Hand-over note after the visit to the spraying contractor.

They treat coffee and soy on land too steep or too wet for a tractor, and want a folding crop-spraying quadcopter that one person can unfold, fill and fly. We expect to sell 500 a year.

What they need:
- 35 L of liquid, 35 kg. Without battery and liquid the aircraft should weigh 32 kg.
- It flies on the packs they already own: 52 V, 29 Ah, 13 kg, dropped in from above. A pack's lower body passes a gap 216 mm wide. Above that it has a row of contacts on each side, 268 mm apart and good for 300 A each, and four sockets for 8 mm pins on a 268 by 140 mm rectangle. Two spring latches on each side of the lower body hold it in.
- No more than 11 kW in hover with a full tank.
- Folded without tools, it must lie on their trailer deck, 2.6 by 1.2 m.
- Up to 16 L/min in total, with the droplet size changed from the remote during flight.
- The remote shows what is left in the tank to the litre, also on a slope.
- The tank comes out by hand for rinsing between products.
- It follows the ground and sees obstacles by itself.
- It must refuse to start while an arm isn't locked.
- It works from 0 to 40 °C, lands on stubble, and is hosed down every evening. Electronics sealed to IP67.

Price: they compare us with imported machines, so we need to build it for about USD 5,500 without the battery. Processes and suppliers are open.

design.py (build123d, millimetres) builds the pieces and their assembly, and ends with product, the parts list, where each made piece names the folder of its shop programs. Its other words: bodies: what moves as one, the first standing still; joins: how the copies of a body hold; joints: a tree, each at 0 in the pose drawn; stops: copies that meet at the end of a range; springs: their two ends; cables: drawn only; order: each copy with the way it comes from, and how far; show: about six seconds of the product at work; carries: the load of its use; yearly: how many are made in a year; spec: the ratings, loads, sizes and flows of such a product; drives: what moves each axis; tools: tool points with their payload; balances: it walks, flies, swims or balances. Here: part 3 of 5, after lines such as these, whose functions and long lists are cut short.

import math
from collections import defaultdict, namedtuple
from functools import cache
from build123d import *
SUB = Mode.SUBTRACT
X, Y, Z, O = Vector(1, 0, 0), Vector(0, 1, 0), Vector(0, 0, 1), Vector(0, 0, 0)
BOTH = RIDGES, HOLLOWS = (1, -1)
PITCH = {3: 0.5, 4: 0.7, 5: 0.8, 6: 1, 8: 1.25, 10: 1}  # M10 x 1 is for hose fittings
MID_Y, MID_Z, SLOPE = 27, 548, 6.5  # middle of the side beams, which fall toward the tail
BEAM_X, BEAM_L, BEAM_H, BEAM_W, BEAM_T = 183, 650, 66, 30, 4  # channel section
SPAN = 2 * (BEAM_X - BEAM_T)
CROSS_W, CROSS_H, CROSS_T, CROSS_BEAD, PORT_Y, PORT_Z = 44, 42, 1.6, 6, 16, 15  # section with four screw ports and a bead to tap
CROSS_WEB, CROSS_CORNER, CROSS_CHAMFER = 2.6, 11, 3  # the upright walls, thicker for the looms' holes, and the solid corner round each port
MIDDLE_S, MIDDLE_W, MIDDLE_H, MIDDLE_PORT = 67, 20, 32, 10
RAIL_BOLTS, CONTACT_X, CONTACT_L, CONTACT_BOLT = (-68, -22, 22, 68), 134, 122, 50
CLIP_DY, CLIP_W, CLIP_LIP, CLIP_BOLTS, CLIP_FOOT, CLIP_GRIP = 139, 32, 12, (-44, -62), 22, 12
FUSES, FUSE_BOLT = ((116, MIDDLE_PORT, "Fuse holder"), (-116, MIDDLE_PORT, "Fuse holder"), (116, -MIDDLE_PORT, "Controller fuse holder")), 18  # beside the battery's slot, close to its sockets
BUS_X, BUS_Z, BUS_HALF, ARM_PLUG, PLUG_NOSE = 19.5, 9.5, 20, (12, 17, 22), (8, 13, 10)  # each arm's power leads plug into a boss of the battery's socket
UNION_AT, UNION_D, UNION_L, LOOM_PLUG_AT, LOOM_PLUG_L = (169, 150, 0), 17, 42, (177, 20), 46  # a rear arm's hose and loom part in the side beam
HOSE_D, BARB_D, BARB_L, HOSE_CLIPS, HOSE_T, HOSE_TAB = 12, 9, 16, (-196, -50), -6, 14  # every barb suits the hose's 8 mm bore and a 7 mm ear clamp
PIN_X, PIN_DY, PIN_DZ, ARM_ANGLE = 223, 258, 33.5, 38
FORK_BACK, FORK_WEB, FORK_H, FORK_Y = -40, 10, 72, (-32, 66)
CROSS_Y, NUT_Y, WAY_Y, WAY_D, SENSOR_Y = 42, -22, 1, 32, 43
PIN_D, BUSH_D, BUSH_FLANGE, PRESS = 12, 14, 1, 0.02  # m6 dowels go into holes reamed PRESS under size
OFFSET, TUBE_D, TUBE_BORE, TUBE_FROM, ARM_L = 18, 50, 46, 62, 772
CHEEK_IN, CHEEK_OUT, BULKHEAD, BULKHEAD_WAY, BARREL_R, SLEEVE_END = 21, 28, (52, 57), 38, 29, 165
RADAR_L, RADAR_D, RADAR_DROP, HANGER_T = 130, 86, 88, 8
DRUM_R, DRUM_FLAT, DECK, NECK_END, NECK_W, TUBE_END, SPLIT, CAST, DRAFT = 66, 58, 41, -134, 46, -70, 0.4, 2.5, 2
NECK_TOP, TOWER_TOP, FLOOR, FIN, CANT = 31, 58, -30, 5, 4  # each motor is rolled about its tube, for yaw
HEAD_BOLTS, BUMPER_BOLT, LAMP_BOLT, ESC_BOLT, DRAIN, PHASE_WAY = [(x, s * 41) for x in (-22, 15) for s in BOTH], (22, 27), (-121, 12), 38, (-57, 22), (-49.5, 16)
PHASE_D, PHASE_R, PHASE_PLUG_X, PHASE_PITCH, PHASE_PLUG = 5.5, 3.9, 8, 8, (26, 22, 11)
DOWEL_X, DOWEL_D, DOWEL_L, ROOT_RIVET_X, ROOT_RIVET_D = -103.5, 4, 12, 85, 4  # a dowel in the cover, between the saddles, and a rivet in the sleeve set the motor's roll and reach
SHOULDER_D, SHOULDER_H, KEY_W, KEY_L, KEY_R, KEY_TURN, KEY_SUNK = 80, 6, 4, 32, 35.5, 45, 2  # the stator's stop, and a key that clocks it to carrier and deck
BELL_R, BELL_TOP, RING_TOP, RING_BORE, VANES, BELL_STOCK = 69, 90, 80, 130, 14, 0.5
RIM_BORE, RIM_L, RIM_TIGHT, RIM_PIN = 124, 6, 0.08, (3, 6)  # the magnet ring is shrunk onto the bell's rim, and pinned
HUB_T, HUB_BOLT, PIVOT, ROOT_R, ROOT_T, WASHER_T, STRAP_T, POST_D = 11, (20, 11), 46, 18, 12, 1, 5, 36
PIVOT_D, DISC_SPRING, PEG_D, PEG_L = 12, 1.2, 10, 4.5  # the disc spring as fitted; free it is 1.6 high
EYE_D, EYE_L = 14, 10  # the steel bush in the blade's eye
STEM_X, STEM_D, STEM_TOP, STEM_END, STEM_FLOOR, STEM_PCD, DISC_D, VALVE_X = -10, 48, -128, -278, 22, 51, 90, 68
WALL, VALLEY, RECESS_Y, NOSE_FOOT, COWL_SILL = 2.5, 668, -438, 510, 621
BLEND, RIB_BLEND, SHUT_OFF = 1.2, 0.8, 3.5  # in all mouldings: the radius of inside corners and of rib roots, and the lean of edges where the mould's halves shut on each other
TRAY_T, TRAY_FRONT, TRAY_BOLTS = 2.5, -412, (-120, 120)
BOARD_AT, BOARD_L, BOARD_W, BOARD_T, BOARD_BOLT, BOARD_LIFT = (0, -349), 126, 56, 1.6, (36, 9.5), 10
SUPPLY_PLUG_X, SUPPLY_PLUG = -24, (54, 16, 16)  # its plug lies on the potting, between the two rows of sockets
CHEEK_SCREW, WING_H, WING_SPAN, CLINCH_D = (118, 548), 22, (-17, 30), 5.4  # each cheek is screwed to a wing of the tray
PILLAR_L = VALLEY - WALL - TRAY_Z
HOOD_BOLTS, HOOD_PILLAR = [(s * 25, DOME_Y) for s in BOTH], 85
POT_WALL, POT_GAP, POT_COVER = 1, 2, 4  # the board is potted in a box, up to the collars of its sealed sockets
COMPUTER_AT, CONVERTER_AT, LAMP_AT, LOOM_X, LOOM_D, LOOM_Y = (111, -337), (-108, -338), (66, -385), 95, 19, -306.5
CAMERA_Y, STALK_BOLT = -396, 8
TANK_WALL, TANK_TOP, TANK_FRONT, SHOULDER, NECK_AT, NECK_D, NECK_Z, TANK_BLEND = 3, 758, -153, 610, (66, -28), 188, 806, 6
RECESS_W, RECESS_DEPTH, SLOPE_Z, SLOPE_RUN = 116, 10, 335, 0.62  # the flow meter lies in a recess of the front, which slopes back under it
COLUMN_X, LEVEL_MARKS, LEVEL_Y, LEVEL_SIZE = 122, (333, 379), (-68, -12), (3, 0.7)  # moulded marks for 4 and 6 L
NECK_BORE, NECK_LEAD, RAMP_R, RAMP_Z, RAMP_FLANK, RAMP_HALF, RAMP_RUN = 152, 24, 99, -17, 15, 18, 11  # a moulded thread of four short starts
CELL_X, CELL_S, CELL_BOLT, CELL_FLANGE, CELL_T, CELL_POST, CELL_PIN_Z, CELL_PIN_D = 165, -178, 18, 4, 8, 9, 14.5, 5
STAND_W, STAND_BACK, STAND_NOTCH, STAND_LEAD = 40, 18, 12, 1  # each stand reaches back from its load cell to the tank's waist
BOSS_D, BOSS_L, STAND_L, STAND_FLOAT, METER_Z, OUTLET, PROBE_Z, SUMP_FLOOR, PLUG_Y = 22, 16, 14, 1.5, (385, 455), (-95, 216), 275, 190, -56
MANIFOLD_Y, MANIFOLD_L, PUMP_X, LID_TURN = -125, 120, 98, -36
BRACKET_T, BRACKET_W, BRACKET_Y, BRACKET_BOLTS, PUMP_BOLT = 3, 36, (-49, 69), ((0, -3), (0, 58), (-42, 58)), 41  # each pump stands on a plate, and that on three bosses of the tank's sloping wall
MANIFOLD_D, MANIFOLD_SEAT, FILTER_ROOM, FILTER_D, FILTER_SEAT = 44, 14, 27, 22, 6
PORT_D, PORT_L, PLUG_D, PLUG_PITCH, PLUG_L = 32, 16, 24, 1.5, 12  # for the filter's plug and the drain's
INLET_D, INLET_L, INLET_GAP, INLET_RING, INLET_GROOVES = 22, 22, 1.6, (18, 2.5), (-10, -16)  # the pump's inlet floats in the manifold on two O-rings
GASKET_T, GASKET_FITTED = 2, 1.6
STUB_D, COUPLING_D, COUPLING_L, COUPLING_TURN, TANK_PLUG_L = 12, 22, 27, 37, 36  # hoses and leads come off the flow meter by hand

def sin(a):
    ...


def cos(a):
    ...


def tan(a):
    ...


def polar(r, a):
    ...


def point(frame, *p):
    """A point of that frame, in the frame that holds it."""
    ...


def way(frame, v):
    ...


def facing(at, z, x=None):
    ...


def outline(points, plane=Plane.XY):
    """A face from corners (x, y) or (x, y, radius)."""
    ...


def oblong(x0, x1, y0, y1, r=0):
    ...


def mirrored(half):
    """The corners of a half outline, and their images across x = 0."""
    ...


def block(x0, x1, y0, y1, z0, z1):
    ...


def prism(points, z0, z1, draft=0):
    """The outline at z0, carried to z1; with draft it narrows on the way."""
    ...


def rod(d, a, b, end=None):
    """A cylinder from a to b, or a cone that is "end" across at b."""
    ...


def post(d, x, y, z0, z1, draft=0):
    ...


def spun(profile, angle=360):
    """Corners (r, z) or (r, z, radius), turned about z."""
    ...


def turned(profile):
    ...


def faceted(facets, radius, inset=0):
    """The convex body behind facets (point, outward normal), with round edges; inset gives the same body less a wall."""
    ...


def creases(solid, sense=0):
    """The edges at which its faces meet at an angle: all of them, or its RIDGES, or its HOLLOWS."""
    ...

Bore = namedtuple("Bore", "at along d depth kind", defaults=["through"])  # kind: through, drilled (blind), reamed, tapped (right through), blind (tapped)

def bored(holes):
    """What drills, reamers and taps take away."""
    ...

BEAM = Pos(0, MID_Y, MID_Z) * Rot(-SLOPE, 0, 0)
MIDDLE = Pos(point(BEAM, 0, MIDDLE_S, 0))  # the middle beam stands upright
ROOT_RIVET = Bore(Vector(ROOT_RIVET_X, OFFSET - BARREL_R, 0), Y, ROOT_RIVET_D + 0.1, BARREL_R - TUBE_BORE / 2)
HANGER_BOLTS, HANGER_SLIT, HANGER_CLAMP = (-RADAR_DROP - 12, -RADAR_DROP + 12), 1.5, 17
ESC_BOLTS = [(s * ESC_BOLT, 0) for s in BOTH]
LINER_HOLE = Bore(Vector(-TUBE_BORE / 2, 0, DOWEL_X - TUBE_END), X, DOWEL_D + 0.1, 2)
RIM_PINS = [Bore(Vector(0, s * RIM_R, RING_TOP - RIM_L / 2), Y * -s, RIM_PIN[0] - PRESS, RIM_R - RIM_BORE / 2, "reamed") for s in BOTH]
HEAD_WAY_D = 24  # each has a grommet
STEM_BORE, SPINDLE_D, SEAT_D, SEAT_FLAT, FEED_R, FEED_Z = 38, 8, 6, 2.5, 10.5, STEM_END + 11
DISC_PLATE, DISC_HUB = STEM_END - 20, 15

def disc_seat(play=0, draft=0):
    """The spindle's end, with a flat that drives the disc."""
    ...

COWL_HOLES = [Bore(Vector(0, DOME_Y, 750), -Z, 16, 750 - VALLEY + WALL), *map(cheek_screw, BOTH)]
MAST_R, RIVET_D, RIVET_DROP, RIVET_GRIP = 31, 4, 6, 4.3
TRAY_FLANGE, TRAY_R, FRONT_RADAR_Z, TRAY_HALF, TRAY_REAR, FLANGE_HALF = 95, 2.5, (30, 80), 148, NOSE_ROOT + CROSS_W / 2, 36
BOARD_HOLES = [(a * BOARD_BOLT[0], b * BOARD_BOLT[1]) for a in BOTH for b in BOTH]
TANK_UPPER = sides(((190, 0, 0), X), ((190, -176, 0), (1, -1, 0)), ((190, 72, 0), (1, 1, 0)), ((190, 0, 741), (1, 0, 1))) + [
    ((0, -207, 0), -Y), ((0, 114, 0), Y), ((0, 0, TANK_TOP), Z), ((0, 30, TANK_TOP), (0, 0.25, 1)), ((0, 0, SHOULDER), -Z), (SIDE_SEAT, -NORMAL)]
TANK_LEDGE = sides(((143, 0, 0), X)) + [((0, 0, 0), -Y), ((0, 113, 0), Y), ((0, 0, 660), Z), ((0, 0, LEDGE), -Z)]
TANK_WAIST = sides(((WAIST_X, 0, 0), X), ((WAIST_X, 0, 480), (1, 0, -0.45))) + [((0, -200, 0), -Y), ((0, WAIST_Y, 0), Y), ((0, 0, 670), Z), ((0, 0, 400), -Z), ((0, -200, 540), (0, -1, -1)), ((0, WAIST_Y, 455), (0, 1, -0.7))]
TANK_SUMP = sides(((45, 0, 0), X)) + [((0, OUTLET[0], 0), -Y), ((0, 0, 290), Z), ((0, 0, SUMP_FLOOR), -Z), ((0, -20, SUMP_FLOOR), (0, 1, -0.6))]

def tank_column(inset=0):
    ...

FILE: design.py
def helical(section, half):
    """The section (r, z), carried along the filler's thread from -half to half degrees."""
    rise = NECK_LEAD * half / 360
    path = Edge.make_helix(NECK_LEAD, 2 * rise, RAMP_R)
    return Pos(0, 0, -rise) * Rot(0, 0, -half) * Solid.sweep(outline(section, Plane.XZ), path, is_frenet=True)


def flank(r):
    """The underside of the thread, on which the lid's lugs ride."""
    return r, RAMP_Z - (RAMP_R - r) * tan(RAMP_FLANK)


STARTS = [Pos(*NECK_AT, NECK_Z) * Rot(0, 0, 45 + 90 * k) for k in range(4)]


def ramp():
    """One start, between the mould's parting and its pull; it runs out at both ends, so that the halves draw off."""
    root, crest = Vector(polar(NECK_D / 2, RAMP_HALF + RAMP_RUN)), Vector(polar(RAMP_R, RAMP_HALF))
    half = [tuple(p)[:2] for p in (root + (root - crest), crest + (crest - root))]
    section = [flank(NECK_D / 2 - 1), flank(RAMP_R), (RAMP_R, RAMP_Z + 2.5), (NECK_D / 2 - 1, RAMP_Z + 5)]
    return helical(section, RAMP_HALF + RAMP_RUN + 2) & prism([(0, 0), *((x, -y) for x, y in half), *half[::-1]], -40, 10)


def ramp_hollow():
    """The wall follows a start with a shallow dent inside."""
    lean, shift, r, deep = math.degrees(math.atan(NECK_LEAD / math.pi / NECK_D)), 4, 3.5, 0.8
    return Pos(shift, 0, RAMP_Z + 1.6) * Rot(lean, 0, 0) * Solid.make_torus(NECK_D / 2 - TANK_WALL + deep - r - shift, r)


def level_mark(side, z):
    wide, high = LEVEL_SIZE
    return facing((side * COLUMN_X, 0, z), X * side, Y) * prism(oblong(*LEVEL_Y, -wide / 2, wide / 2, 1), 0, high, 40)


def tank_body(inset=0):
    notch = mirrored([(62 + 0.42 * inset, -189 + inset, 8 + inset), (98 + 1.47 * inset, -222)])
    r = NECK_D / 2
    with BuildPart() as part:
        add(faceted(TANK_UPPER, 14, inset))
        add(prism(notch, 690 - inset, 800), mode=SUB)
        fillet([e for e in creases(part.part) if (e @ 0.5).Z > 691 or (e @ 0.5).Y < inset - 206.9], 5 - inset)
        add([tank_column(inset), *(faceted(f, radius, inset) for f, radius in ((TANK_LEDGE, 8), (TANK_WAIST, 16), (TANK_SUMP, 9)))])
        add(Pos(*NECK_AT, 0) * spun([(0, 730), (r - inset, 730), (r - inset, NECK_Z - inset, 4 - inset), (0, NECK_Z - inset)]))
        fillet(creases(part.part), TANK_BLEND + inset)
        add([at * (ramp_hollow() if inset else ramp()) for at in STARTS])
        if not inset:
            add([level_mark(s, z) for s in BOTH for z in LEVEL_MARKS])
    return part.part


METER_Y = TANK_FRONT + RECESS_DEPTH
PROBE = facing((0, TANK_FRONT + SLOPE_RUN * (SLOPE_Z - PROBE_Z), PROBE_Z), (0, -1, -SLOPE_RUN), X)  # it trips with 1.7 L left
TANK_HOLES = [Bore(Vector(0, *OUTLET), Y, 20, TANK_WALL), Bore(Vector(0, PLUG_Y, SUMP_FLOOR), Z, 20, TANK_WALL), Bore(PROBE.position, way(PROBE, -Z), 8, TANK_WALL)]
PUMP_TILT = math.degrees(math.atan(SLOPE_RUN))
PUMP = {s: facing((s * (MANIFOLD_L / 2 + INLET_GAP), MANIFOLD_Y, OUTLET[1]), (0, -cos(PUMP_TILT), -sin(PUMP_TILT)), X * s) for s in BOTH}
PUMP_AXIS = Pos(PUMP_X - MANIFOLD_L / 2 - INLET_GAP, 0, 0)
PUMP_FOOT = point(PUMP[1].inverse(), PROBE.position).Z + BOSS_L + BRACKET_T


def make_tank():
    with BuildPart() as part:
        add(tank_body())
        add(tank_body(TANK_WALL), mode=SUB)
        add(bored(TANK_HOLES) + [post(NECK_BORE, *NECK_AT, NECK_Z, NECK_Z - TANK_WALL)], mode=SUB)
    return part.part


BOSS = [(0, 0), (BOSS_D / 2 - 0.5, 0), (BOSS_D / 2, 0.5), (BOSS_D / 2, BOSS_L), (0, BOSS_L)]
BOSS_TAP = Bore(O, Z, 6, BOSS_L, "tapped")


def make_tank_boss():
    """Spin-welded to the tank's wall, for the flow meter, the level switch and the pumps' brackets; those of the pumps in one jig with the manifold."""
    with BuildPart() as part:
        add(spun(BOSS))
        add(bored([BOSS_TAP]), mode=SUB)
    return part.part


STAND_BORE = CELL_POST + 2 * STAND_FLOAT
STAND_HALF = [(BOSS_D / 2, STAND_W / 2, 3), (-STAND_BACK, STAND_W / 2, 0), (-STAND_BACK, STAND_NOTCH / 2, 0), (-BOSS_D / 2, STAND_NOTCH / 2, 3.5)]
STAND_PLAN = STAND_HALF + [(x, -y, r) for x, y, r in STAND_HALF[::-1]]
STAND_SOCKET = Bore(Z * STAND_L, -Z, STAND_BORE, STAND_L)
STAND_HOLE = Bore(Vector(BOSS_D / 2, 0, CELL_PIN_Z - CELL_T), -X, CELL_PIN_D + 0.2, BOSS_D)

def make_tank_stand():
    """It fills the corner between the tank's waist and its shoulder, and is welded to both in a jig; a notch leaves room for the pin's balls.
    It stands on a load cell, pinned to its post without preload, and slides along the pin as the tank swells."""
    with BuildPart() as part:
        extrude(outline(STAND_PLAN), STAND_L)
        fillet(part.edges().filter_by(Axis.Y).group_by(Axis.X)[0].group_by(Axis.Z)[-1], TANK_BLEND)
        add(bored([STAND_SOCKET, STAND_HOLE]), mode=SUB)
        chamfer(part.faces().sort_by(Axis.Z)[0].inner_wires()[0].edges(), STAND_LEAD)
    return part.part


SPIGOT_L = OUTLET[0] - MANIFOLD_Y - MANIFOLD_SEAT
SPIGOT = [(10, 0), (PORT_D / 2, 0), (PORT_D / 2, SPIGOT_L), (FILTER_D / 2 + 0.8, SPIGOT_L), (FILTER_D / 2, SPIGOT_L - 0.8), (FILTER_D / 2, SPIGOT_L - FILTER_SEAT), (10, SPIGOT_L - FILTER_SEAT)]
INLET_SEAT = [(INLET_D / 2 + 1, MANIFOLD_L / 2), (INLET_D / 2, MANIFOLD_L / 2 - 2.5), (INLET_D / 2, MANIFOLD_L / 2 - INLET_L - 2), (10, MANIFOLD_L / 2 - INLET_L - 2)]
MANIFOLD_END = [(MANIFOLD_D / 2, MANIFOLD_L / 2 - 1), (MANIFOLD_D / 2 - 1, MANIFOLD_L / 2), *INLET_SEAT]
MANIFOLD = MANIFOLD_END + [(r, -z) for r, z in MANIFOLD_END[::-1]]


def make_outlet_spigot():
    """Its seat takes the open end of the filter."""
    return turned(SPIGOT)


def make_plug_neck():
    """Tapped M24 x 1.5."""
    return turned(oblong(PLUG_D / 2, PORT_D / 2, 0, PORT_L))


def make_pump_manifold():
    """Both ends are bored for the O-rings of the pumps' inlets; the filter lies across the middle, from its cap to the spigot."""
    with BuildPart() as part:
        add(spun(MANIFOLD))
        add([rod(FILTER_ROOM, Y * -MANIFOLD_D, Y * MANIFOLD_D), *(rod(PORT_D + 0.2, Y * s * MANIFOLD_SEAT, Y * s * MANIFOLD_D) for s in BOTH)], mode=SUB)
    return part.part


def make_pump_bracket():
    """About the pump's axis, y up the slope; turned over, it suits the other side. Clinch nuts take the pump's feet.
    On it the pump rocks at 51 Hz, and its weight stays off the outlet's welds."""
    half, (low, high), (ear, _) = BRACKET_W / 2, BRACKET_Y, BRACKET_BOLTS[2]
    with BuildPart() as part:
        extrude(outline([(half, low, 14), (half, high, 10), (ear - 11, high, 10), (ear - 11, high - 17, 8), (-half, 0, 20), (-half, low, 14)]), BRACKET_T)
        add([post(6.6, x, y, 0, BRACKET_T) for x, y in BRACKET_BOLTS] + [post(CLINCH_D, 0, s * PUMP_BOLT, 0, BRACKET_T) for s in BOTH], mode=SUB)
    return part.part


# A twelfth of a turn closes the lid on its closed-cell EPDM seal, squeezed by a third; the seal is stretched onto a rib and comes off with the lid
LID_TOP, LID_CROWN, VENT_X, VENT_D = 5.5, 17, -56, 10
SEAL_D, SEAL_T, SEAL_SEAT = (160.6, 178), 4, 164  # the seal as cut, and the collar in the lid that it is stretched over
LID_SKIRT, LID_FLOOR, LID_R, LID_RIBS, RIB_TURN, RIB_HALF = -23, 2.7, RAMP_R + 1.3, 8, 27, 10
LUG_R, LUG_HALF, LUG_AHEAD, LID_OPEN = NECK_D / 2 + 1, 12, 13.5, 31
LUGS = [Rot(0, 0, 45 + LUG_AHEAD - LID_TURN + 90 * k) for k in range(4)]


def lid_room(inset=0):
    r, top = LID_R + inset, LID_FLOOR + inset
    return spun([(0, LID_SKIRT), (r + 0.35, LID_SKIRT), (r, top), (70 + inset / 2, top), (64 + inset / 2, LID_CROWN - 3 + inset), (0, LID_CROWN - 3 + inset)])


def lug(grow=0):
    """Half a thread, on the flank of a ramp."""
    lift = NECK_LEAD * LUG_AHEAD / 360
    (r0, z0), (r1, z1) = flank(LUG_R), flank(LID_R + 1)
    section = [(r0, z0), (r1, z1), (r1, z1 - 4.4), (r0 + 0.2, z0 - 2.8)]
    return Pos(0, 0, lift) * helical(section, LUG_HALF + grow)


def lug_window():
    """The steel that forms a lug's flank comes down through the lid's top, outside the seal, and leans where it shuts on the core."""
    lift, top = NECK_LEAD * LUG_AHEAD / 360, 12
    (r0, z0), (r1, z1) = flank(LUG_R), flank(LID_R + 0.35)
    steel = helical([(r0, z0), (r1, z1), (r1 + 0.3, top), (r0 - (top - z0) * tan(SHUT_OFF), top)], LUG_HALF + 2)
    ends = [Rot(0, 0, e * LUG_HALF) * Pos(0, e * 0.5, z0) * Rot(-e * SHUT_OFF, 0, 0) * block(80, 120, 0, e * 20, -10, 40) for e in BOTH]
    return Pos(0, 0, lift) * united(steel, less=ends)


def make_tank_lid():
    """About the rim of the neck."""
    crown = spun([(0, -24), (109.2, -24), (108.5, LID_TOP + 3, 9), (0, LID_TOP + 3)])
    ribs = [prism(oblong(72, 112, y - 1.2, y + 1.2, 1), -22, LID_TOP + 5, 0.6) & crown for y in (-RIB_HALF, RIB_HALF)]
    ribs.append(prism(oblong(71.8, 74, -RIB_HALF, RIB_HALF, 0.6), LID_TOP - 1, LID_TOP + 2.9, 2))
    with BuildPart() as part:
        add(lid_room(3))
        with PolarLocations(0, LID_RIBS, RIB_TURN):
            add(ribs)
        add(spun([(101, LID_SKIRT), (109.5, LID_SKIRT), (109.3, LID_SKIRT + 3), (101, LID_SKIRT + 3)]))
        add(lid_room(), mode=SUB)
        add(spun(oblong(SEAL_SEAT / 2 - 2, SEAL_SEAT / 2, 0.5, LID_FLOOR + 1)))
        add([at * lug() for at in LUGS])
        add([at * lug_window() for at in LUGS] + [post(VENT_D, VENT_X, 0, LID_CROWN + 1, 10, 1)], mode=SUB)
    return part.part


def make_lid_seal():
    return turned(oblong(SEAL_D[0] / 2, SEAL_D[1] / 2, 0, SEAL_T))


def vent_cap_body(inset=0):
    with BuildPart() as part:
        add(post(86 - 2 * inset, 0, 0, 0, 6 - inset, 12))
        add(prism(oblong(inset - 36, 36 - inset, inset - 14, 14 - inset, 12 - inset), 0, 11 - inset, 10))
        add(prism(oblong(30, 68 - inset, inset - 12, 12 - inset, 5 - inset), 0, 4.5 - inset, 5))
        add(prism(oblong(VENT_X, -30, inset - 7, 7 - inset, 3 - inset), 0, 5.5 - inset, 5))
        add(post(25 - 2 * inset, VENT_X, 0, 0, 8 - inset, 8))
    return part.part


def vent_mouth():
    return prism(oblong(60, 72, -8, 8), 0, 2.4, 5)


def make_vent_cap():
    """Shields the lid's breather valve; the air comes in under the end of its tail."""
    with BuildPart() as part:
        add(vent_cap_body())
        add([vent_cap_body(2), vent_mouth()], mode=SUB)
    return part.part


# ---------------------------------------------------------------- bought pieces
def united(*solids, less=()):
    with BuildPart() as part:
        add(list(solids))
        if less:
            add(list(less), mode=SUB)
    return part.part


def hexagon(flats):
    return [polar(flats / 2 / cos(30), 60 * k) for k in range(6)]


def make_screw(standard, d, length):
    if standard == "ISO4762":
        r, h = {3: 5.5, 4: 7, 5: 8.5, 6: 10}[d] / 2, d
        head = [(r, 0), (r, h - 0.1 * d), (r - 0.1 * d, h), (0, h)]
    elif standard == "ISO7380":
        r, h = {3: 5.7, 4: 7.6, 5: 9.5, 6: 10.5, 8: 14}[d] / 2, 0.55 * d
        head = [(r, 0), (r, 0.15 * h), (0.75 * r, 0.7 * h), (0.4 * r, h), (0, h)]
    else:
        h, head = -0.9 * d, [(0, 0)]
    shank = [(0, -length), (d / 2 - 0.5, -length), (d / 2, 0.5 - length), (d / 2, 0)]
    return united(spun(shank + head), less=[prism(hexagon((0.65 if h > 0 else 0.5) * d), 0.45 * h, d + 1)])


def make_lock_nut(d):
    flats, h, top = {4: (7, 3.2, 5), 5: (8, 4.7, 6.2), 6: (10, 5.2, 7)}[d]
    return united(prism(hexagon(flats), 0, h), post(flats * 0.94, 0, 0, h, top, 15), less=[post(d, 0, 0, -1, 9)])


def make_ring(bore, outside, h):
    return turned(oblong(bore / 2, outside / 2, 0, h))


def make_clinch_nut():
    return turned([(2, -0.9), (CLINCH_D / 2, -0.9), (CLINCH_D / 2, 0), (3.95, 0), (3.95, 2), (2, 2)])


def make_o_ring(bore, cord):
    return united(Solid.make_torus((bore + cord) / 2, cord / 2))


def make_dowel(d, length):
    return turned([(0, 0), (0.4 * d, 0), (d / 2, 0.1 * d), (d / 2, length - 0.1 * d), (0.4 * d, length), (0, length)])


def tapped(d, at, along, depth, male=False, pitch=None):
    return {"male": male, "d": d, "pitch": pitch or PITCH[d], "from": list(Vector(at)), "to": list(Vector(at) + along * depth)}


def unit(solids, threads=(), less=()):
    """A bought unit with its tapped holes."""
    return united(*solids, less=[*less, *(rod(t["d"], t["from"], t["to"]) for t in threads if not t["male"])])


def make_arm_tube():
    """About the motor's axis. Drilled in one jig: for the dowel underneath, and for the sleeve's rivet on either side, so that one tube suits both senses of roll."""
    ends = [X * (TUBE_FROM - ARM_L), X * TUBE_END]
    roots = [Rot(s * (90 - CANT), 0, 0) * post(ROOT_RIVET.d, ROOT_RIVET_X - ARM_L, 0, 0, TUBE_D) for s in BOTH]
    return united(rod(TUBE_D, *ends), less=[rod(TUBE_BORE, *ends), post(LINER_HOLE.d, DOWEL_X, 0, 0, -TUBE_D), *roots])


def make_blind_rivet():
    """As set."""
    r, grip = ROOT_RIVET_D / 2, ROOT_RIVET.depth
    return turned([(1, -grip - 3), (r - 0.3, -grip - 3), (r + 0.7, -grip - 0.8), (r + 0.7, -grip - 0.2), (r, -grip - 0.2), (r, 0), (4, 0), (3.7, 0.6), (1, 1.2)])


def make_stator():
    """36 wound teeth on a laminated ring."""
    slots = [Rot(0, 0, 10 * k) * block(45, 62, -1, 1, 40, 80) for k in range(36)]
    keyway = Rot(0, 0, KEY_TURN) * block(KEY_R, KEY_R + KEY_W + 0.3, -KEY_W / 2 - 0.03, KEY_W / 2 + 0.03, 40, 80)
    return united(spun([(38.5, 47), (44, 47), (45, 43, 2), (58, 43, 2), (59, 47), (61, 47), (61, 73), (59, 73), (58, 77, 2), (45, 77, 2), (44, 73), (38, 73), (38, 47.5)]), less=[*slots, keyway])


def make_magnet_ring():
    """A steel ring with 42 magnets, and two holes for the bell's pins."""
    gaps = [Rot(0, 0, 360 * k / 42) * block(60, RING_BORE / 2 - 0.1, -0.8, 0.8, 40, 75) for k in range(42)]
    return united(spun([(RING_BORE / 2, 43), (BELL_R, 43), (BELL_R, RING_TOP), (RING_BORE / 2 + 0.5, RING_TOP), (RING_BORE / 2, RING_TOP - 0.5), (RING_BORE / 2, 73), (61.7, 73), (61.7, 47), (RING_BORE / 2, 47)]),
                  less=gaps + [rod(RIM_PIN[0], pin.at + pin.along, pin.at - pin.along * 5) for pin in RIM_PINS])


ESC_L, ESC_H, SPLITTER_Y, SPLITTER_SIZE = 43, 24, 20, (24, 14, 10)
METER_SOCKETS = {"Pump plug": (Vector(34, -20, 432), X), "Meter plug": (Vector(0, -36, 420), -Y)}
METER_TUBES = [(s * 19, -22) for s in BOTH]
THREADS = {
    "Speed controller": [tapped(4, (x, y, 0), Z, 9) for x, y in ESC_BOLTS],
    "Navigation lamp": [tapped(4, (0, s * LAMP_BOLT[1], 0), Z, 9) for s in BOTH],
    "Trigger screw": [tapped(4, (0, 0, 0), -Z, 8, True)],
    "Contact strip": [tapped(4, (0, s * CONTACT_BOLT, 0), Z, 9) for s in BOTH],
    "Terrain radar": [tapped(4, (s * RADAR_L / 2, 0, z + RADAR_DROP), X * -s, 11) for s in BOTH for z in HANGER_BOLTS],
    "Scanning radar": [tapped(4, (x, 0, 0), Z, 9) for x, _ in HOOD_BOLTS],
    "Hood pillar": [tapped(4, O, Z, 12), tapped(4, Z * HOOD_PILLAR, Z, 10, True)],
    "Forward radar": [tapped(4, (0, 0, z), -Y, 9) for z in FRONT_RADAR_Z],
    "Flight controller": [tapped(4, (s * 25, 0, 0), Z, 9) for s in BOTH],
    "Converter": [tapped(4, (s * 25, 0, 0), Z, 9) for s in BOTH],
    "Spotlight": [tapped(4, X * s * STALK_BOLT, -Z, 9) for s in BOTH],
    "Camera": [tapped(4, X * s * STALK_BOLT, -Z, 9) for s in BOTH],
    "Cowl pillar": [tapped(4, O, Z, 12), tapped(4, Z * PILLAR_L, -Z, 12)],
    "Board spacer": [tapped(3, O, Z, BOARD_LIFT)],
    "Atomizer motor": [tapped(3, (0, s * 10, 0), Z, 6) for s in BOTH],
    "Atomizer spindle": [tapped(5, Z * (DISC_PLATE - STEM_END - STEM_FLOOR), -Z, 7.5, True)],
    "Valve": [tapped(12, O, Z, 9, True, 1)],
    "Valve nut": [tapped(12, O, Z, 4, False, 1)],
    "Level switch": [tapped(6, O, -Z, 20, True)],
    "Hose nipple": [tapped(10, O, -Z, 10, True)],
    "Atomizer fuse holder": [tapped(12, O, -Z, 10, True, 1)],
    "Flow meter": [tapped(12, at, out, 8, True, 1) for at, out in METER_SOCKETS.values()],
    **{plug: [tapped(12, O, Z, 8, False, 1)] for plug in METER_SOCKETS},
    "Outlet filter": [tapped(PLUG_D, O, -Z, PLUG_L, True, PLUG_PITCH)],
    "Plug": [tapped(PLUG_D, O, -Z, PLUG_L, True, PLUG_PITCH)],
}


def make_speed_controller():
    return unit([prism(oblong(-ESC_L, ESC_L, -29, 29, 8), 0, ESC_H)], THREADS["Speed controller"], [post(6, PHASE_PLUG_X + k * PHASE_PITCH, 0, ESC_H, ESC_H - 9) for k in (-1, 0, 1)])


def make_phase_plug():
    x, y, h = PHASE_PLUG
    return united(prism(oblong(-x / 2, x / 2, -y / 2, y / 2, 2), 0, h), *[post(6.04, k * PHASE_PITCH, 0, 0, -8) for k in (-1, 0, 1)])


def make_phase_grommet():
    """Squeezed in its hole, it grips each of the three leads."""
    return united(make_cable_bush(PHASE_WAY[1] + 0.6, 4), post(PHASE_WAY[1] - 1, 0, 0, -1.5, 5.5), less=[post(PHASE_D - 0.1, *polar(PHASE_R, 120 * k), -2, 6) for k in range(3)])


def make_navigation_lamp():
    return unit([prism(oblong(-11, 8.5, -31, 31, 6), 0, 24, 4)], THREADS["Navigation lamp"])


def make_trigger_screw():
    return united(spun([(0, -8), (2, -8), (2, 0), (2.5, 0), (2.5, 7.5), (4.5, 7.5), (4.5, 11), (0, 11)]), less=[prism(hexagon(2.5), 9, 12)])


def latched(grow=0):
    """The nose of an arm's plug along -z, with its catch."""
    x, y, deep = PLUG_NOSE
    catch = Solid.extrude(outline([(0, 4 - deep), (x / 2 + grow + 0.5, 4 - deep), (x / 2 + grow, 1 - deep), (0, 1 - deep)], Plane.XZ.offset(3 + grow)), Y * (6 + 2 * grow))
    return block(-x / 2 - grow, x / 2 + grow, -y / 2 - grow, y / 2 + grow, -deep - grow, 0) + catch


BUS = {s: facing((BUS_X, s * BUS_HALF, BUS_Z), Y * s, X) for s in BOTH}


def make_contact_strip():
    boss = block(12, BUS_X + ARM_PLUG[0] / 2, -BUS_HALF, BUS_HALF, BUS_Z - ARM_PLUG[1] / 2, BUS_Z + ARM_PLUG[1] / 2)
    return unit([prism(oblong(-13, 13, -CONTACT_L / 2, CONTACT_L / 2, 3), 0, 22), boss], THREADS["Contact strip"], [block(-3, 3, -58, 58, 17, 23), *(at * latched(0.05) for at in BUS.values())])


def make_arm_plug():
    x, y, length = ARM_PLUG
    return united(prism(oblong(-x / 2, x / 2, -y / 2, y / 2, 3), 0, length), latched())


def make_hose_union():
    """Along y, with a foot against the side beam; a nut at each end grips the hose."""
    r, half, foot = UNION_D / 2, UNION_L / 2, SPAN / 2 - UNION_AT[0]
    end = [(r - 2, 6), (r, 7), (r, half - 1), (r - 1, half), (HOSE_D / 2, half), (HOSE_D / 2, 6), (3.5, 6)]
    return united(facing(O, Y, X) * spun(end + [(a, -b) for a, b in end[::-1]]), block(5, foot, -4, 4, -4, 4), block(foot - 2, foot, -5, 5, -HOSE_TAB - 5, 4),
                  less=[rod(4.3, (foot - 3, 0, -HOSE_TAB), (foot + 1, 0, -HOSE_TAB))])


def make_contact_blades():
    return united(block(-3.02, 3.02, -58, 58, 17, 23), *[block(-7, 7, y - 1.5, y + 1.5, 22, 34) for y in range(-55, 56, 10)])


def make_whip():
    return turned([(0, -8), (3, -8), (3, 0), (6, 0), (6, 22), (5.5, 24), (5.5, 136, 2), (0, 136)])


def make_terrain_radar():
    r, h = RADAR_D / 2, RADAR_L / 2
    return unit([facing(O, X) * spun([(0, -h), (r, -h, 4), (r, 16 - h), (r - 2, 18 - h), (r - 2, h - 18), (r, h - 16), (r, h, 4), (0, h)])], THREADS["Terrain radar"])


def make_scanning_radar():
    return unit([spun([(0, 0), (38, 0), (38, 22), (34, 24), (34, 90, 12), (0, 90)])], THREADS["Scanning radar"])


def make_forward_radar():
    return unit([block(-30, 30, -18, 0, 12, 98)], THREADS["Forward radar"])


def make_flight_controller():
    return unit([prism(oblong(-36, 36, -25, 25, 5), 0, 22), *[block(x - 1, x + 1, -22, -4, 22, 28) for x in range(-30, 31, 6)]], THREADS["Flight controller"])


def make_converter():
    return unit([prism(oblong(-36, 36, -23, 23, 3), 0, 18), *[block(-33, 33, y - 1, y + 1, 18, 24) for y in range(-18, 19, 6)]], THREADS["Converter"])


def make_power_module():
    return united(prism(oblong(-31, 31, -13, 13, 3), 0, 3), prism(oblong(-18, 18, -13, 13, 2), 3, 15), less=[post(4.3, s * 25, 0, -1, 4) for s in BOTH])


def pot_room(grow=0):
    """About the underside of the board."""
    x, y = BOARD_L / 2 + POT_GAP + grow, BOARD_W / 2 + POT_GAP + grow
    return prism(oblong(-x, x, -y, y, 1.5 + grow), -BOARD_LIFT - grow, BOARD_T + POT_COVER + grow / 2)


def make_potting_box():
    room = pot_room()
    return united(pot_room(POT_WALL), less=[room, Pos(0, 0, 1) * room, *(post(3.4, x, y, 0, -BOARD_LIFT - 2) for x, y in BOARD_HOLES)])


def make_potting():
    """Poured round the board, its parts, spacers and screws."""
    fixings = [Pos(x, y, 0) * s for x, y in BOARD_HOLES for s in (prism(hexagon(5.5), 0, -BOARD_LIFT), post(5.7, 0, 0, BOARD_T, BOARD_T + 1.65))]
    return united(pot_room(), less=[block(-BOARD_L / 2, BOARD_L / 2, -BOARD_W / 2, BOARD_W / 2, 0, BOARD_T), *fixings])


def make_spotlight():
    barrel = facing((0, 10, -42), (0, -1, -0.25)) * spun([(0, -12), (14, -12, 3), (20, 4), (20, 28, 1), (16, 28), (15, 25), (0, 27)])
    return unit([block(-13, 13, -6, 6, -12, 0), block(-8, 8, -8, 8, -30, -12), barrel], THREADS["Spotlight"])


def make_camera():
    return unit([block(-13, 13, -7, 7, -14, 0), prism(oblong(-20, 20, -14, 20, 5), -44, -14), rod(18, (0, -10, -30), (0, -24, -33))], THREADS["Camera"])


def make_cowl_pillar():
    return unit([prism(hexagon(8), 0, PILLAR_L)], THREADS["Cowl pillar"])


def make_hood_pillar():
    return unit([prism(hexagon(8), 0, HOOD_PILLAR), post(4, 0, 0, HOOD_PILLAR, HOOD_PILLAR + 10)], THREADS["Hood pillar"])


def make_board_spacer():
    return unit([prism(hexagon(5.5), 0, BOARD_LIFT)], THREADS["Board spacer"])


def make_antenna_element():
    return turned([(0, 0), (17, 0), (17, 34), (0, 34)])


def make_atomizer_motor():
    return unit([post(STEM_BORE - 0.2, 0, 0, 0, 70)], THREADS["Atomizer motor"], [post(SPINDLE_D + 0.1, 0, 0, -1, 30.1)])


def make_atomizer_spindle():
    foot = STEM_END + STEM_FLOOR
    return united(post(SPINDLE_D - 0.02, 0, 0, DISC_PLATE + DISC_HUB - foot, 30), Pos(0, 0, -foot) * disc_seat(), post(5, 0, 0, DISC_PLATE - foot - 7.5, DISC_PLATE - foot))


def make_valve():
    return united(spun([(0, 9), (6, 9), (6, 0), (9, 0), (9, -48), (11, -48), (11, -60), (8, -62), (8, -70), (11, -72), (11, -84), (BARB_D / 2, -88), (BARB_D / 2, -88 - BARB_L), (0, -88 - BARB_L)]),
                  rod(BARB_D, (0, 0, -28), (-9 - BARB_L, 0, -28)))


def make_valve_nut():
    return united(prism(hexagon(15), 0, 4), less=[post(12, 0, 0, -1, 5)])


def make_hose_nipple():
    """An elbow, its barb pointing up."""
    return united(post(10, 0, 0, -10, 0), post(13, 0, 0, 0, 24), rod(BARB_D, (0, 0, 13), (7 + BARB_L, 0, 18.75)), less=[post(7, 0, 0, -11, 17), rod(6.8, (0, 0, 13), (8 + BARB_L, 0, 19))])


def make_grommet():
    r = DRAIN[1] / 2
    return turned([(0, -1.5), (r + 2, -1.5), (r + 2, 0), (r, 0), (r, CAST), (r + 0.8, CAST), (r - 0.4, CAST + 1.5), (0, CAST + 1.5)])


def make_hinge_bush():
    bore, outside = PIN_D / 2 + 0.01, BUSH_D / 2 + 0.02
    return turned([(bore, -6), (outside - 0.3, -6), (outside, -5.4), (outside, 0), (10, 0), (10, BUSH_FLANGE), (bore + 0.4, BUSH_FLANGE), (bore, 0.5)])


def make_disc_spring():
    return turned([(6.1, DISC_SPRING - 0.7), (12.5, 0), (12.5, 0.7), (6.1, DISC_SPRING)])


def make_clip_spacer():
    return turned([(2.15, 0), (3, 0), (3, CLIP_GRIP - 1), (4.75, CLIP_GRIP - 1), (4.75, CLIP_GRIP), (2.15, CLIP_GRIP)])


def make_hose_clip():
    """About its screw, the loop along x."""
    loop = [rod(d, (HOSE_TAB, -5 - e, HOSE_D / 2 + 2), (HOSE_TAB, 5 + e, HOSE_D / 2 + 2)) for d, e in ((HOSE_D + 3.6, 0), (HOSE_D, 1))]
    return united(loop[0], block(-5, HOSE_TAB, -5, 5, 0, 2), less=[loop[1], post(4.3, 0, 0, -1, 3)])


def make_fuse_holder():
    return united(prism(oblong(-22, 22, -6, 6, 4), 0, 4), prism(oblong(-13, 13, -6, 6, 2), 4, 16), less=[post(4.3, s * FUSE_BOLT, 0, -1, 5) for s in BOTH])


def make_panel_fuse_holder():
    return turned([(0, -44), (5.2, -44), (5.2, -10), (6, -10), (6, 0), (8, 0), (8, 2), (7, 2), (7, 5.5, 1), (0, 5.5)])


def make_push_rivet():
    """As spread."""
    r = RIVET_D / 2 + 0.04
    return turned([(0, -RIVET_GRIP - 2.5), (r - 0.5, -RIVET_GRIP - 2.5), (r + 0.3, -RIVET_GRIP), (r, -RIVET_GRIP), (r, 0), (4, 0), (3, 1.4), (0, 1.4)])


def make_breather():
    r = VENT_D / 2
    return turned([(r - 1, 1.2), (r + 2, 1.2), (r + 2, 0), (r, 0), (r, -3), (r + 0.7, -3), (r - 1, -6), (0.6, -15), (0, -15), (0, -13), (r - 1.5, -4)])


PUMP_OUT, PUMP_BACK, PUMP_EAR = 32 + BARB_L, -16, 5


def make_pump():
    """The inlet along -x; the motor along z; two feet; an outlet each way along y, of which the lower one is capped."""
    body = PUMP_AXIS * spun([(0, PUMP_BACK), (29, PUMP_BACK, 4), (33, -9), (33, 14), (28, 18), (28, 34), (34, 36), (34, 48), (31, 50), (31, 88, 10), (0, 90)])
    lugs = [PUMP_AXIS * post(d, *polar(33, 45 + 90 * k), -6, top) for k in range(4) for d, top in ((11, 48), (7, 51))]
    feet = [PUMP_AXIS * prism(oblong(-12, 12, s * (PUMP_BOLT - 7) - 13, s * (PUMP_BOLT - 7) + 13, 5), PUMP_FOOT, PUMP_FOOT + PUMP_EAR) for s in BOTH]
    r, root = INLET_D / 2 - 0.1, INLET_RING[0] / 2
    grooves = [p for at in INLET_GROOVES for p in ((r, at + 1.65), (root, at + 1.65), (root, at - 1.65), (r, at - 1.65))]
    inlet = facing(O, X) * spun([(0, 14), (14, 14), (14, 0), (r, 0), *grooves, (r, 1 - INLET_L), (r - 1, -INLET_L), (0, -INLET_L)])
    return united(body, *lugs, *feet, inlet, *[PUMP_AXIS * rod(BARB_D, (-10, 0, -2), (-10, s * PUMP_OUT, -2)) for s in BOTH],
                  less=[PUMP_AXIS * post(44.4, 0, 0, -8.2, 6.2), rod(14, X * (-INLET_L - 1), X * 25), *(PUMP_AXIS * post(4.8, 0, s * PUMP_BOLT, PUMP_FOOT, PUMP_FOOT + PUMP_EAR) for s in BOTH)])


def make_impeller():
    return united(post(44, 0, 0, 3, 6), post(10, 0, 0, -8, 3), *[Rot(0, 0, 60 * k) * block(4, 21, -1, 1, -6, 3) for k in range(6)])


def make_flow_meter():
    """Two channels side by side, on a plate: barbs below, coupling stubs above, and two sockets on its junction box."""
    z0, z1 = METER_Z
    tubes = [post(d, x, y, z0 - a, z1 + 8) for x, y in METER_TUBES for d, a in ((27, 22), (BARB_D, 22 + BARB_L))]
    stubs = [Pos(x, y, z1 + 8) * stub() for x, y in METER_TUBES] + [rod(12, at, at + out * 8) for at, out in METER_SOCKETS.values()]
    return united(block(-36, 36, -4, 0, z0 - 10, z1 + 10), block(-34, 34, -36, -4, z0 + 10, z1 - 10), *tubes, *stubs,
                  less=[rod(6.6, (0, 1, z), (0, -5, z)) for z in METER_Z] + [rod(11.5, (0, -4, z), (0, -40, z)) for z in METER_Z])


def stub(grow=0):
    """With a groove for the coupling's latch."""
    r = STUB_D / 2 + grow
    return spun([(0, 0), (r, 0), (r, 3), (r - 0.6, 3), (r - 0.6, 5), (r, 5), (r, 13), (r - 1, 14), (0, 14)])


COUPLING_BARB = Vector(COUPLING_D / 2 + BARB_L, 0, 20)


def make_hose_coupling():
    """An elbow that shuts as it comes off; a thumb latch frees it."""
    r = COUPLING_D / 2
    return united(spun([(0, 0), (r, 0), (r, 9), (r - 2, 11), (r - 2, COUPLING_L, 4), (0, COUPLING_L)]), rod(BARB_D, Z * COUPLING_BARB.Z, COUPLING_BARB), block(0, r + 3, -5, 5, 1, 8), less=[stub(0.05)])


def make_tank_plug():
    return turned([(6, 0), (7.5, 0), (7.5, 12), (7, 13), (7, 26), (4.5, TANK_PLUG_L), (0, TANK_PLUG_L), (0, 8), (6, 8)])


def make_level_switch():
    return turned([(0, -26), (2.5, -23), (3, -22), (3, 0), (8, 0), (8, 10), (0, 10)])


def make_load_cell():
    """Its flange is screwed down; the live boss carries the tank, and the pin passes the eye of its post with play."""
    live = spun([(0, 0), (9.8, 0), (9.8, CELL_T), (CELL_POST / 2, CELL_T), (CELL_POST / 2, CELL_T + 10.5), (CELL_POST / 2 - 1.5, CELL_T + 12), (0, CELL_T + 12)])
    holes = [post(4.3, s * CELL_BOLT, 0, -1, CELL_T) for s in BOTH] + [rod(CELL_PIN_D + 1.1, (0, -9, CELL_PIN_Z), (0, 9, CELL_PIN_Z))]
    return united(prism(oblong(-CELL_BOLT - 7, CELL_BOLT + 7, -10, 10, 5), 0, CELL_FLANGE), live, less=holes)


def make_tank_pin():
    """Its balls stand behind the far wall of the stand until the button is pressed."""
    r, grip = CELL_PIN_D / 2 - 0.02, BOSS_D + 0.2
    return turned([(0, -grip - 5), (r - 0.6, -grip - 5), (r, -grip - 4), (r, -grip - 2), (r + 0.5, -grip - 1), (r, -grip), (r, 0), (5.5, 0), (5.5, 2), (4, 4), (4, 8), (5.5, 9), (5.5, 10), (2.5, 10), (2.5, 12), (0, 12)])


def make_plug():
    return united(post(PLUG_D, 0, 0, -PLUG_L, 0), post(PORT_D + 1, 0, 0, 0, 3), prism(hexagon(22), 3, 10))


FILTER_FLOAT, FILTER_PLAY = 0.5, 0.15  # the cap closes on its gasket; the play in the spigot's seat is finer than the mesh
FILTER_L = FILTER_SEAT + 2 * MANIFOLD_SEAT + PORT_L + GASKET_FITTED - FILTER_FLOAT


def make_outlet_filter():
    """One with its cap, it screws out by hand. The liquid enters its open end and leaves by the windows, whose mesh is left out"""
    r = (FILTER_D - FILTER_PLAY) / 2
    body = spun([(9.5, -FILTER_L), (r - 0.6, -FILTER_L), (r, 1 - FILTER_L), (r, -PLUG_L), (PLUG_D / 2, -PLUG_L), (PLUG_D / 2, 0), (19, 0), (19, 13, 2), (0, 13), (0, -PLUG_L - 2), (9.5, -PLUG_L - 2)])
    windows = [Rot(0, 0, a) * block(-12, 12, -6.5, 6.5, FILTER_SEAT + 2 - FILTER_L, -PLUG_L - 6) for a in (0, 90)]
    return united(body, less=windows + [post(12, *polar(21, 60 * k), 3, 14) for k in range(6)])


def make_filler_basket():
    """It hangs by its rim in the neck; the mesh in its windows is left out"""
    r, deep = NECK_BORE / 2 - 0.5, 90
    cup = spun([(0, -deep), (r - 10, -deep), (r, -TANK_WALL), (r, 0), (r + 4, 0), (r + 4, 1.5), (r - 1.5, 1.5), (r - 1.5, -TANK_WALL), (r - 11.3, 1.5 - deep), (0, 1.5 - deep)])
    return united(cup, less=[Rot(0, 0, 60 * k) * block(-r, r, -26, 26, 10 - deep, -14) for k in range(3)])


def make_cable_bush(d, wall):
    r = d / 2
    return turned([(r - 1, -1.5), (r + 2, -1.5), (r + 2, 0), (r, 0), (r, wall), (r + 0.6, wall), (r - 0.4, wall + 1.5), (r - 1, wall + 1.5)])


def bought(name, grams, finish="black plastic", **more):
    return {"bought": name, "grams": grams, "finish": finish, **more}


MOTOR_SET, ATOMIZER_SET = "frameless outrunner motor 122 x 26, 60 rpm/V, 52 V, 3 kW rated, 7 kW peak", "sealed brushless atomizer motor 38 x 70, 52 V 500 W, with driver"
PUMP_SET, CONTACT_SET = "magnet-coupled impeller pump, 12 L/min, with brushless motor 52 V 100 W and driver", "battery blade socket 60 V 300 A, with signal block and two sealed outlets"
BOUGHT = {
    "Arm tube": (make_arm_tube, bought("carbon fibre tube 50 x 46 x 640, with a glass ply inside and out, ends ground h8", 300, "#26282a plastic", material="carbon fibre")),
    "Motor dowel": (lambda: make_dowel(DOWEL_D, DOWEL_L), {"bought": f"ISO2338 {DOWEL_D}x{DOWEL_L}"}),
    "Blind rivet": (make_blind_rivet, bought("blind rivet ISO 15983 4 x 10, stainless", 1, "stainless steel", material="stainless steel 304", set=True)),
    "Stator key": (lambda: united(block(KEY_R, KEY_R + KEY_W, -KEY_W / 2, KEY_W / 2, 0, KEY_L)), bought("parallel key DIN 6885 B 4 x 4 x 32, stainless", 4, "stainless steel")),
    "Stator": (make_stator, bought(MOTOR_SET, 950, "copper")),
    "Magnet ring": (make_magnet_ring, bought(MOTOR_SET, 480, "#26262c paint")),
    "Thrust bearing inner": (lambda: make_ring(15, 21.4, 11), {"bought": "BEARING 6202"}),
    "Thrust bearing outer": (lambda: make_ring(21.5, 35, 11), {"bought": "BEARING 6202"}),
    "Top bearing inner": (lambda: make_ring(15, 20.4, 9), {"bought": "BEARING 6002"}),
    "Top bearing outer": (lambda: make_ring(20.5, 32, 9), {"bought": "BEARING 6002"}),
    "Shaft washer": (lambda: make_ring(6.4, 18, 1.6), bought("large washer ISO 7093 M6", 3, "stainless steel")),
    "Blade washer": (lambda: make_ring(PIVOT_D + 0.2, 30, WASHER_T), bought("PTFE-faced steel thrust washer 12.2 x 30 x 1", 4, "stainless steel")),
    "Ring pin": (lambda: make_dowel(*RIM_PIN), {"bought": "ISO2338 {}x{}".format(*RIM_PIN)}),
    "Clinch nut": (make_clinch_nut, {"bought": "CLINCH M4"}),
    "Blade spring": (make_disc_spring, bought("disc spring DIN 2093 C 25 (25 x 12.2 x 0.7), stainless", 2, "stainless steel", material="stainless spring steel 301")),
    "Blade bush": (lambda: make_ring(PIVOT_D + 0.06, EYE_D + 0.08, EYE_L), bought("steel bush with PTFE lining, 12 x 14 x 10", 3, "stainless steel")),
    "Hinge bush": (make_hinge_bush, bought("flanged steel bush with PTFE lining, 12 x 14 x 7", 3, "stainless steel")),
    "Clip spacer": (make_clip_spacer, bought("flanged spacer M4, 6 x 12", 1, "aluminium")),
    "Hose clip": (make_hose_clip, bought("nylon P-clip for 12 mm hose, M4", 1)),
    "Fuse holder": (make_fuse_holder, bought("sealed fuse holder with blade fuse 80 V 10 A", 12)),
    "Atomizer fuse holder": (make_panel_fuse_holder, bought("sealed panel fuse holder M12 x 1 with screw cap, and fuse 6.3 x 32, 125 V DC 15 A", 12)),

    "Controller fuse holder": (make_fuse_holder, bought("sealed fuse holder with blade fuse 80 V 3 A", 12)),
    "Push rivet": (make_push_rivet, bought("removable nylon push rivet 4", 0.3, "#b4c0c0 plastic", material="PA6")),
    "Breather": (make_breather, bought("duckbill valve for a 10 mm hole", 1, "black rubber", material="rubber EPDM")),
    "Pump gasket": (lambda: make_o_ring(*INLET_RING), {"bought": "ORING {}x{}".format(*INLET_RING), "material": "rubber FKM"}),
    "Phase plug": (make_phase_plug, bought("sealed, keyed angle plug with three 6 mm bullets, 100 A rated, 180 A peak", 14)),
    "Deck grommet": (make_phase_grommet, {"bought": "slit sealing grommet 16 x 4 for three 5.5 mm leads", "finish": "black rubber", "material": "rubber EPDM"}),
    "Arm plug": (make_arm_plug, bought("sealed, keyed two-pole power plug with latch, 60 V, 80 A rated, 160 A peak", 12, material="PA6")),
    "Loom plug": (lambda: make_dowel(HOSE_D, LOOM_PLUG_L), bought("sealed, keyed in-line plug and socket M8, six-pole, mated", 10)),
    "Supply plug": (lambda: united(prism(oblong(-SUPPLY_PLUG[0] / 2, SUPPLY_PLUG[0] / 2, -SUPPLY_PLUG[1] / 2, SUPPLY_PLUG[1] / 2, 3), 0, SUPPLY_PLUG[2])),
                    bought("sealed, keyed two-pole in-line plug and socket with latch, 12 A, mated", 12)),
    "Hose union": (make_hose_union, bought("straight hose union with hand nuts and a foot, for hose 8 x 12, PP and FKM", 10, material="PP")),
    "Hose coupling": (make_hose_coupling, bought("quick coupling, elbow with shut-off valve, for hose of 8 mm bore, PP and FKM", 14, material="PP")),
    "Pump plug": (make_tank_plug, bought("sealed screw-lock plug M12 x 1, T-coded, 63 V 12 A", 12)),
    "Meter plug": (make_tank_plug, bought("sealed screw-lock plug M12 x 1, A-coded, eight-pole", 12)),
    "Speed controller": (make_speed_controller, bought("potted sensorless speed controller 60 V, 100 A rated, 180 A peak, CAN and PWM", 230)),
    "Splitter": (lambda: united(Solid.make_box(*SPLITTER_SIZE).translate((-SPLITTER_SIZE[0] / 2, -SPLITTER_SIZE[1] / 2))), bought("sealed splitter, one 6-pole inlet to three keyed outlets, 12 V 3 A", 6)),
    "Navigation lamp": (make_navigation_lamp, bought("LED navigation lamp 12 V 2 W", 20, "#cfd2d2 plastic")),
    "Lock pin": (lambda: make_dowel(8, 70), bought("hardened stainless dowel pin ISO 8734 8 m6 x 70", 27, "stainless steel", material="stainless steel 420")),
    "Lever pin": (lambda: make_dowel(6, 55), {"bought": "ISO2338 6x55"}),
    "Trigger screw": (make_trigger_screw, bought("shoulder screw 5 x 7.5, M4", 4, "stainless steel")),
    "Lock sensor": (lambda: make_dowel(6.5, 21), bought("Hall switch in a 6.5 mm barrel, 12 V, open collector", 6)),
    "Lock magnet": (lambda: make_dowel(4, 3), {"bought": "MAGNET 4x3"}),
    "Contact strip": (make_contact_strip, bought(CONTACT_SET, 110)),
    "Contact blades": (make_contact_blades, bought(CONTACT_SET, 50, "brass")),
    "Whip": (make_whip, bought("whip antenna 2.4 GHz", 15)),
    "Terrain radar": (make_terrain_radar, bought("terrain and rear radar 12 V 5 W, CAN", 300, "#8e989e plastic")),
    "Scanning radar": (make_scanning_radar, bought("scanning obstacle radar 12 V 10 W, CAN", 260)),
    "Forward radar": (make_forward_radar, bought("forward radar 12 V 3 W, CAN", 90)),
    "Flight controller": (make_flight_controller, bought("flight controller with damped IMU, barometer, RTK and radio, two CAN buses, two 12 V inputs, 10 W, IP67", 180, "aluminium")),
    "Converter": (make_converter, bought("potted DC-DC converter 60 V to 12 V 8 A, fused", 110, "aluminium")),
    "Power module": (make_power_module, bought("potted DC-DC converter 60 V to 12 V 2 A", 30)),
    "Potting box": (make_potting_box, bought("ABS potting box 132 x 62 x 17", 16, material="ABS")),
    "Potting": (make_potting, bought("clear polyurethane potting resin", 117, "clear", material="TPU")),
    "Spotlight": (make_spotlight, bought("LED spotlight 12 V 8 W", 60)),
    "Camera": (make_camera, bought("FPV camera 12 V 2 W", 50)),
    "Cowl pillar": (make_cowl_pillar, bought("hexagon spacer M4 x 105", 15, "aluminium")),
    "Hood pillar": (make_hood_pillar, bought("hexagon spacer M4 x 85, male and female", 12, "aluminium")),
    "Board spacer": (make_board_spacer, bought("hexagon spacer M3 x 10", 1, "brass")),
    "Antenna element": (make_antenna_element, bought("RTK helix antenna, SMA", 25)),
    "Atomizer motor": (make_atomizer_motor, bought(ATOMIZER_SET, 228, "aluminium")),
    "Atomizer spindle": (make_atomizer_spindle, bought(ATOMIZER_SET, 12, "stainless steel")),
    "Valve": (make_valve, bought("anti-drip solenoid valve 12 V 4 W", 60)),
    "Valve nut": (make_valve_nut, bought("panel nut M12 x 1", 2)),
    "Hose nipple": (make_hose_nipple, bought("elbow hose nipple M10 x 1 for hose of 8 mm bore, thread precoated with sealant", 5)),
    "Grommet": (make_grommet, bought("blanking grommet 22", 2, "black rubber", material="rubber EPDM")),
    "Pump": (make_pump, bought(PUMP_SET, 380, "#2a2c2c plastic")),
    "Impeller": (make_impeller, bought(PUMP_SET, 30)),
    "Flow meter": (make_flow_meter, bought("two-channel electromagnetic flow meter 12 V, CAN, with junction box and coupling stubs", 220)),
    "Level switch": (make_level_switch, bought("optical liquid level switch M6, sealed", 15)),
    "Load cell": (make_load_cell, bought("flanged tension and compression load cell 100 kg, 1 kohm bridge, IP67", 35, "stainless steel")),
    "Tank pin": (make_tank_pin, bought("ball lock pin 5 x 22, stainless", 8, "stainless steel")),
    "Plug": (make_plug, bought("screw plug M24 x 1.5, PP", 10, material="PP")),
    "Plug gasket": (lambda: make_ring(PLUG_D, PORT_D, GASKET_T), bought("flat gasket 24 x 32 x 2", 1, "black rubber", material="rubber EPDM")),
    "Outlet filter": (make_outlet_filter, bought("screw-in suction strainer M24 x 1.5 with hand cap, 22 x 40, 50 mesh, PP and stainless", 16, material="PP")),
    "Filler basket": (make_filler_basket, bought("filler strainer basket 150 x 90, 18 mesh, PP", 45, material="PP")),
}
BUSHES = {"Hinge": (WAY_D, FORK_WEB + BEAM_T), "Cross": (LOOM_D, CROSS_WEB), "Middle": (LOOM_D, MIDDLE_W), "Tray": (LOOM_D, TRAY_T),
          "Sleeve": (BULKHEAD_WAY, BULKHEAD[1] - BULKHEAD[0]), "Valley": (COWL_HOLES[0].d, WALL), "Drain": (DRAIN[1], CAST), "Head": (HEAD_WAY_D, WALL)}
for where, size in BUSHES.items():
    BOUGHT[f"{where} grommet"] = (lambda s=size: make_cable_bush(*s), {"bought": "cable grommet {} x {}".format(*size), "finish": "black rubber", "material": "rubber EPDM"})
for size in (4, 5, 6):
    BOUGHT[f"Nut M{size}"] = (lambda d=size: make_lock_nut(d), {"bought": f"ISO10511 M{size}"})

BLACK, SATIN, COWL_GREY, DOME_GREY = "#1c1c1e paint", "#2c2c2b paint", "#a2a7a3 paint", "#97a3a8 plastic"
MADE = {
    "Left beam": ("aluminium 6061-T6", BLACK), "Right beam": ("aluminium 6061-T6", BLACK), "Cross beam": ("aluminium 6061-T6", BLACK), "Middle beam": ("aluminium 6063-T6", BLACK),
    "Battery rail": ("aluminium 5052-H32", BLACK), "Battery seat": ("aluminium 6061-T6", BLACK), "Arm clip": ("rubber EPDM", "black rubber"), "Hinge fork": ("aluminium 6061-T6", BLACK), "Arm sleeve": ("aluminium A380", SATIN),
    "Cable guide": ("acetal (POM)", "black plastic"), "Tube liner": ("aluminium 6061-T6", "aluminium"), "Hinge pin": ("alloy steel 42CrMo4", "nickel"), "Lock lever": ("aluminium A380", SATIN), "Lock trigger": ("aluminium A380", SATIN),
    "Trigger spring": ("stainless steel 304", "stainless steel"), "Left skid": ("aluminium 6061-T6", BLACK), "Right skid": ("aluminium 6061-T6", BLACK), "Leg socket": ("aluminium 6063-T6", BLACK),
    "Front brace": ("aluminium 6063-T6", BLACK), "Rear brace": ("aluminium 6063-T6", BLACK), "Tee half A": ("PA6-GF30", "black plastic"), "Tee half B": ("PA6-GF30", "black plastic"),
    "Foot half": ("rubber EPDM", "black rubber"), "Radar hanger": ("aluminium 6061-T6", BLACK), "Motor housing": ("aluminium A380", SATIN), "Motor cover": ("aluminium A380", SATIN),
    "Motor bumper": ("PA6", "#2c2c2b plastic"), "Stator carrier": ("aluminium 6061-T6", "aluminium"), "Bearing spacer": ("aluminium 6061-T6", "aluminium"), "Rotor shaft": ("stainless steel 303", "stainless steel"),
    "Rotor bell": ("aluminium A380", BLACK), "Blade hub": ("aluminium 6061-T6", BLACK), "Blade stop": ("acetal (POM)", "black plastic"), "Blade strap": ("aluminium 6061-T6", BLACK),
    "Blade CCW": ("PA6-GF30", "#303033 plastic"), "Blade CW": ("PA6-GF30", "#303033 plastic"), "Blade spar CCW": ("PA6-GF30", "#303033 plastic"), "Blade spar CW": ("PA6-GF30", "#303033 plastic"),
    "Atomizer head": ("PA6-GF30", "#26282c plastic"), "Atomizer stem": ("aluminium 6061-T6", BLACK),
    "Atomizer disc": ("acetal (POM)", "black plastic"), "Nose cowl": ("PC-ABS", COWL_GREY), "Radar window": ("ASA", "#232323 plastic"), "Radar hood": ("PC-ABS", "#c2c4c3 paint"), "Radar dome": ("ASA", DOME_GREY),
    "Antenna mast": ("ASA", "#b4c0c0 plastic"), "Antenna cap": ("ASA", DOME_GREY), "Nose tray": ("aluminium 5052-H32", BLACK), "Hub board": ("FR4", "green plastic"), "Rear surround": ("PC-ABS", "#7d807c paint"),
    "Tank": ("HDPE", "#f1f3f3 plastic"), "Tank stand": ("HDPE", "#f1f3f3 plastic"), "Plug neck": ("HDPE", "black plastic"), "Tank boss": ("HDPE", "#f1f3f3 plastic"), "Outlet spigot": ("HDPE", "black plastic"), "Pump manifold": ("HDPE", "black plastic"),
    "Tank lid": ("PP", "#9a968c plastic"), "Lid seal": ("foam", "black rubber"), "Vent cap": ("PP", "black plastic"),
    "Pivot sleeve": ("alloy steel 42CrMo4", "nickel"), "Pod gasket": ("rubber EPDM", "black rubber"), "Nose keel": ("aluminium 6063-T6", BLACK), "Cowl post": ("aluminium 6061-T6", "aluminium"), "Pump bracket": ("aluminium 5052-H32", BLACK),
}


# ---------------------------------------------------------------- where each copy goes, and in which order
PLACES, BODIES, JOINS, SCREWS, STEPS = defaultdict(list), defaultdict(list), [], {}, [[]]


def place(piece, at, body="frame"):
    PLACES[piece].append(at)
    BODIES[body].append(copy := f"{piece}-{len(PLACES[piece])}")
    return copy


def step(copies, come=None, travel=60):
    """come is the way that the copies come from, or a list of moves from their place outward."""
    ways = {} if come is None else {"path": [list(move) for move in come]} if isinstance(come, list) else {"from": list(come), "travel": travel}
    STEPS[-1].append({"put": copies} | ways)


def put(piece, at, come=None, travel=60, body="frame", **joins):
    """Places one copy; joins such as glue=copy name what holds it."""
    step([copy := place(piece, at, body)], come, travel)
    JOINS.extend([copy, other, how] for how, others in joins.items() for other in ([others] if isinstance(others, str) else others))
    return copy


def begin():
    STEPS.append([])


def end(name, come, travel=60):
    """Closes a sub-assembly, and brings it in."""
    steps = STEPS.pop()
    STEPS[-1].append({"group": name, "steps": steps})
    step(["@" + name], come, travel)


def screws(kind, d, length, frame, spots, out, body="frame", nut=None, nut_way=None, room=0):
    """Screws whose heads bear at the spots and look along out; nut is the grip."""
    # Every screw in tapped metal has threadlocker, which the joins leave out
    piece = f"{kind} M{d}x{length}"
    SCREWS[piece] = ({CAP: "ISO4762", BUTTON: "ISO7380", SET: "ISO4026"}[kind], d, length)
    step(copies := [place(piece, frame * facing(p, out), body) for p in spots], way(frame, out), length + 2 + room)
    if nut:
        step([place(f"Nut M{d}", frame * facing(Vector(p) - out * nut, -out), body) for p in spots], nut_way or way(frame, -out), 12)
    return copies


CAP, BUTTON, SET, WORLD = "Cap screw", "Button screw", "Set screw", Location()

# The frame
CROSS = {sy: Pos(0, MID_Y + sy * (PIN_DY + CROSS_Y), MID_Z - sy * PIN_DZ) for sy in BOTH}
put("Left beam", BEAM)
for at in (CROSS[-1], CROSS[1]):
    beam = put("Cross beam", at, -X, 40)
    for s, wall in ((s, wall) for s in BOTH for wall in BOTH):
        put("Cross grommet", at * facing((s * LOOM_X, wall * CROSS_W / 2, 0), Y * -wall), Y * wall, 10, snap=beam)
beam = put("Middle beam", MIDDLE, -X, 40)
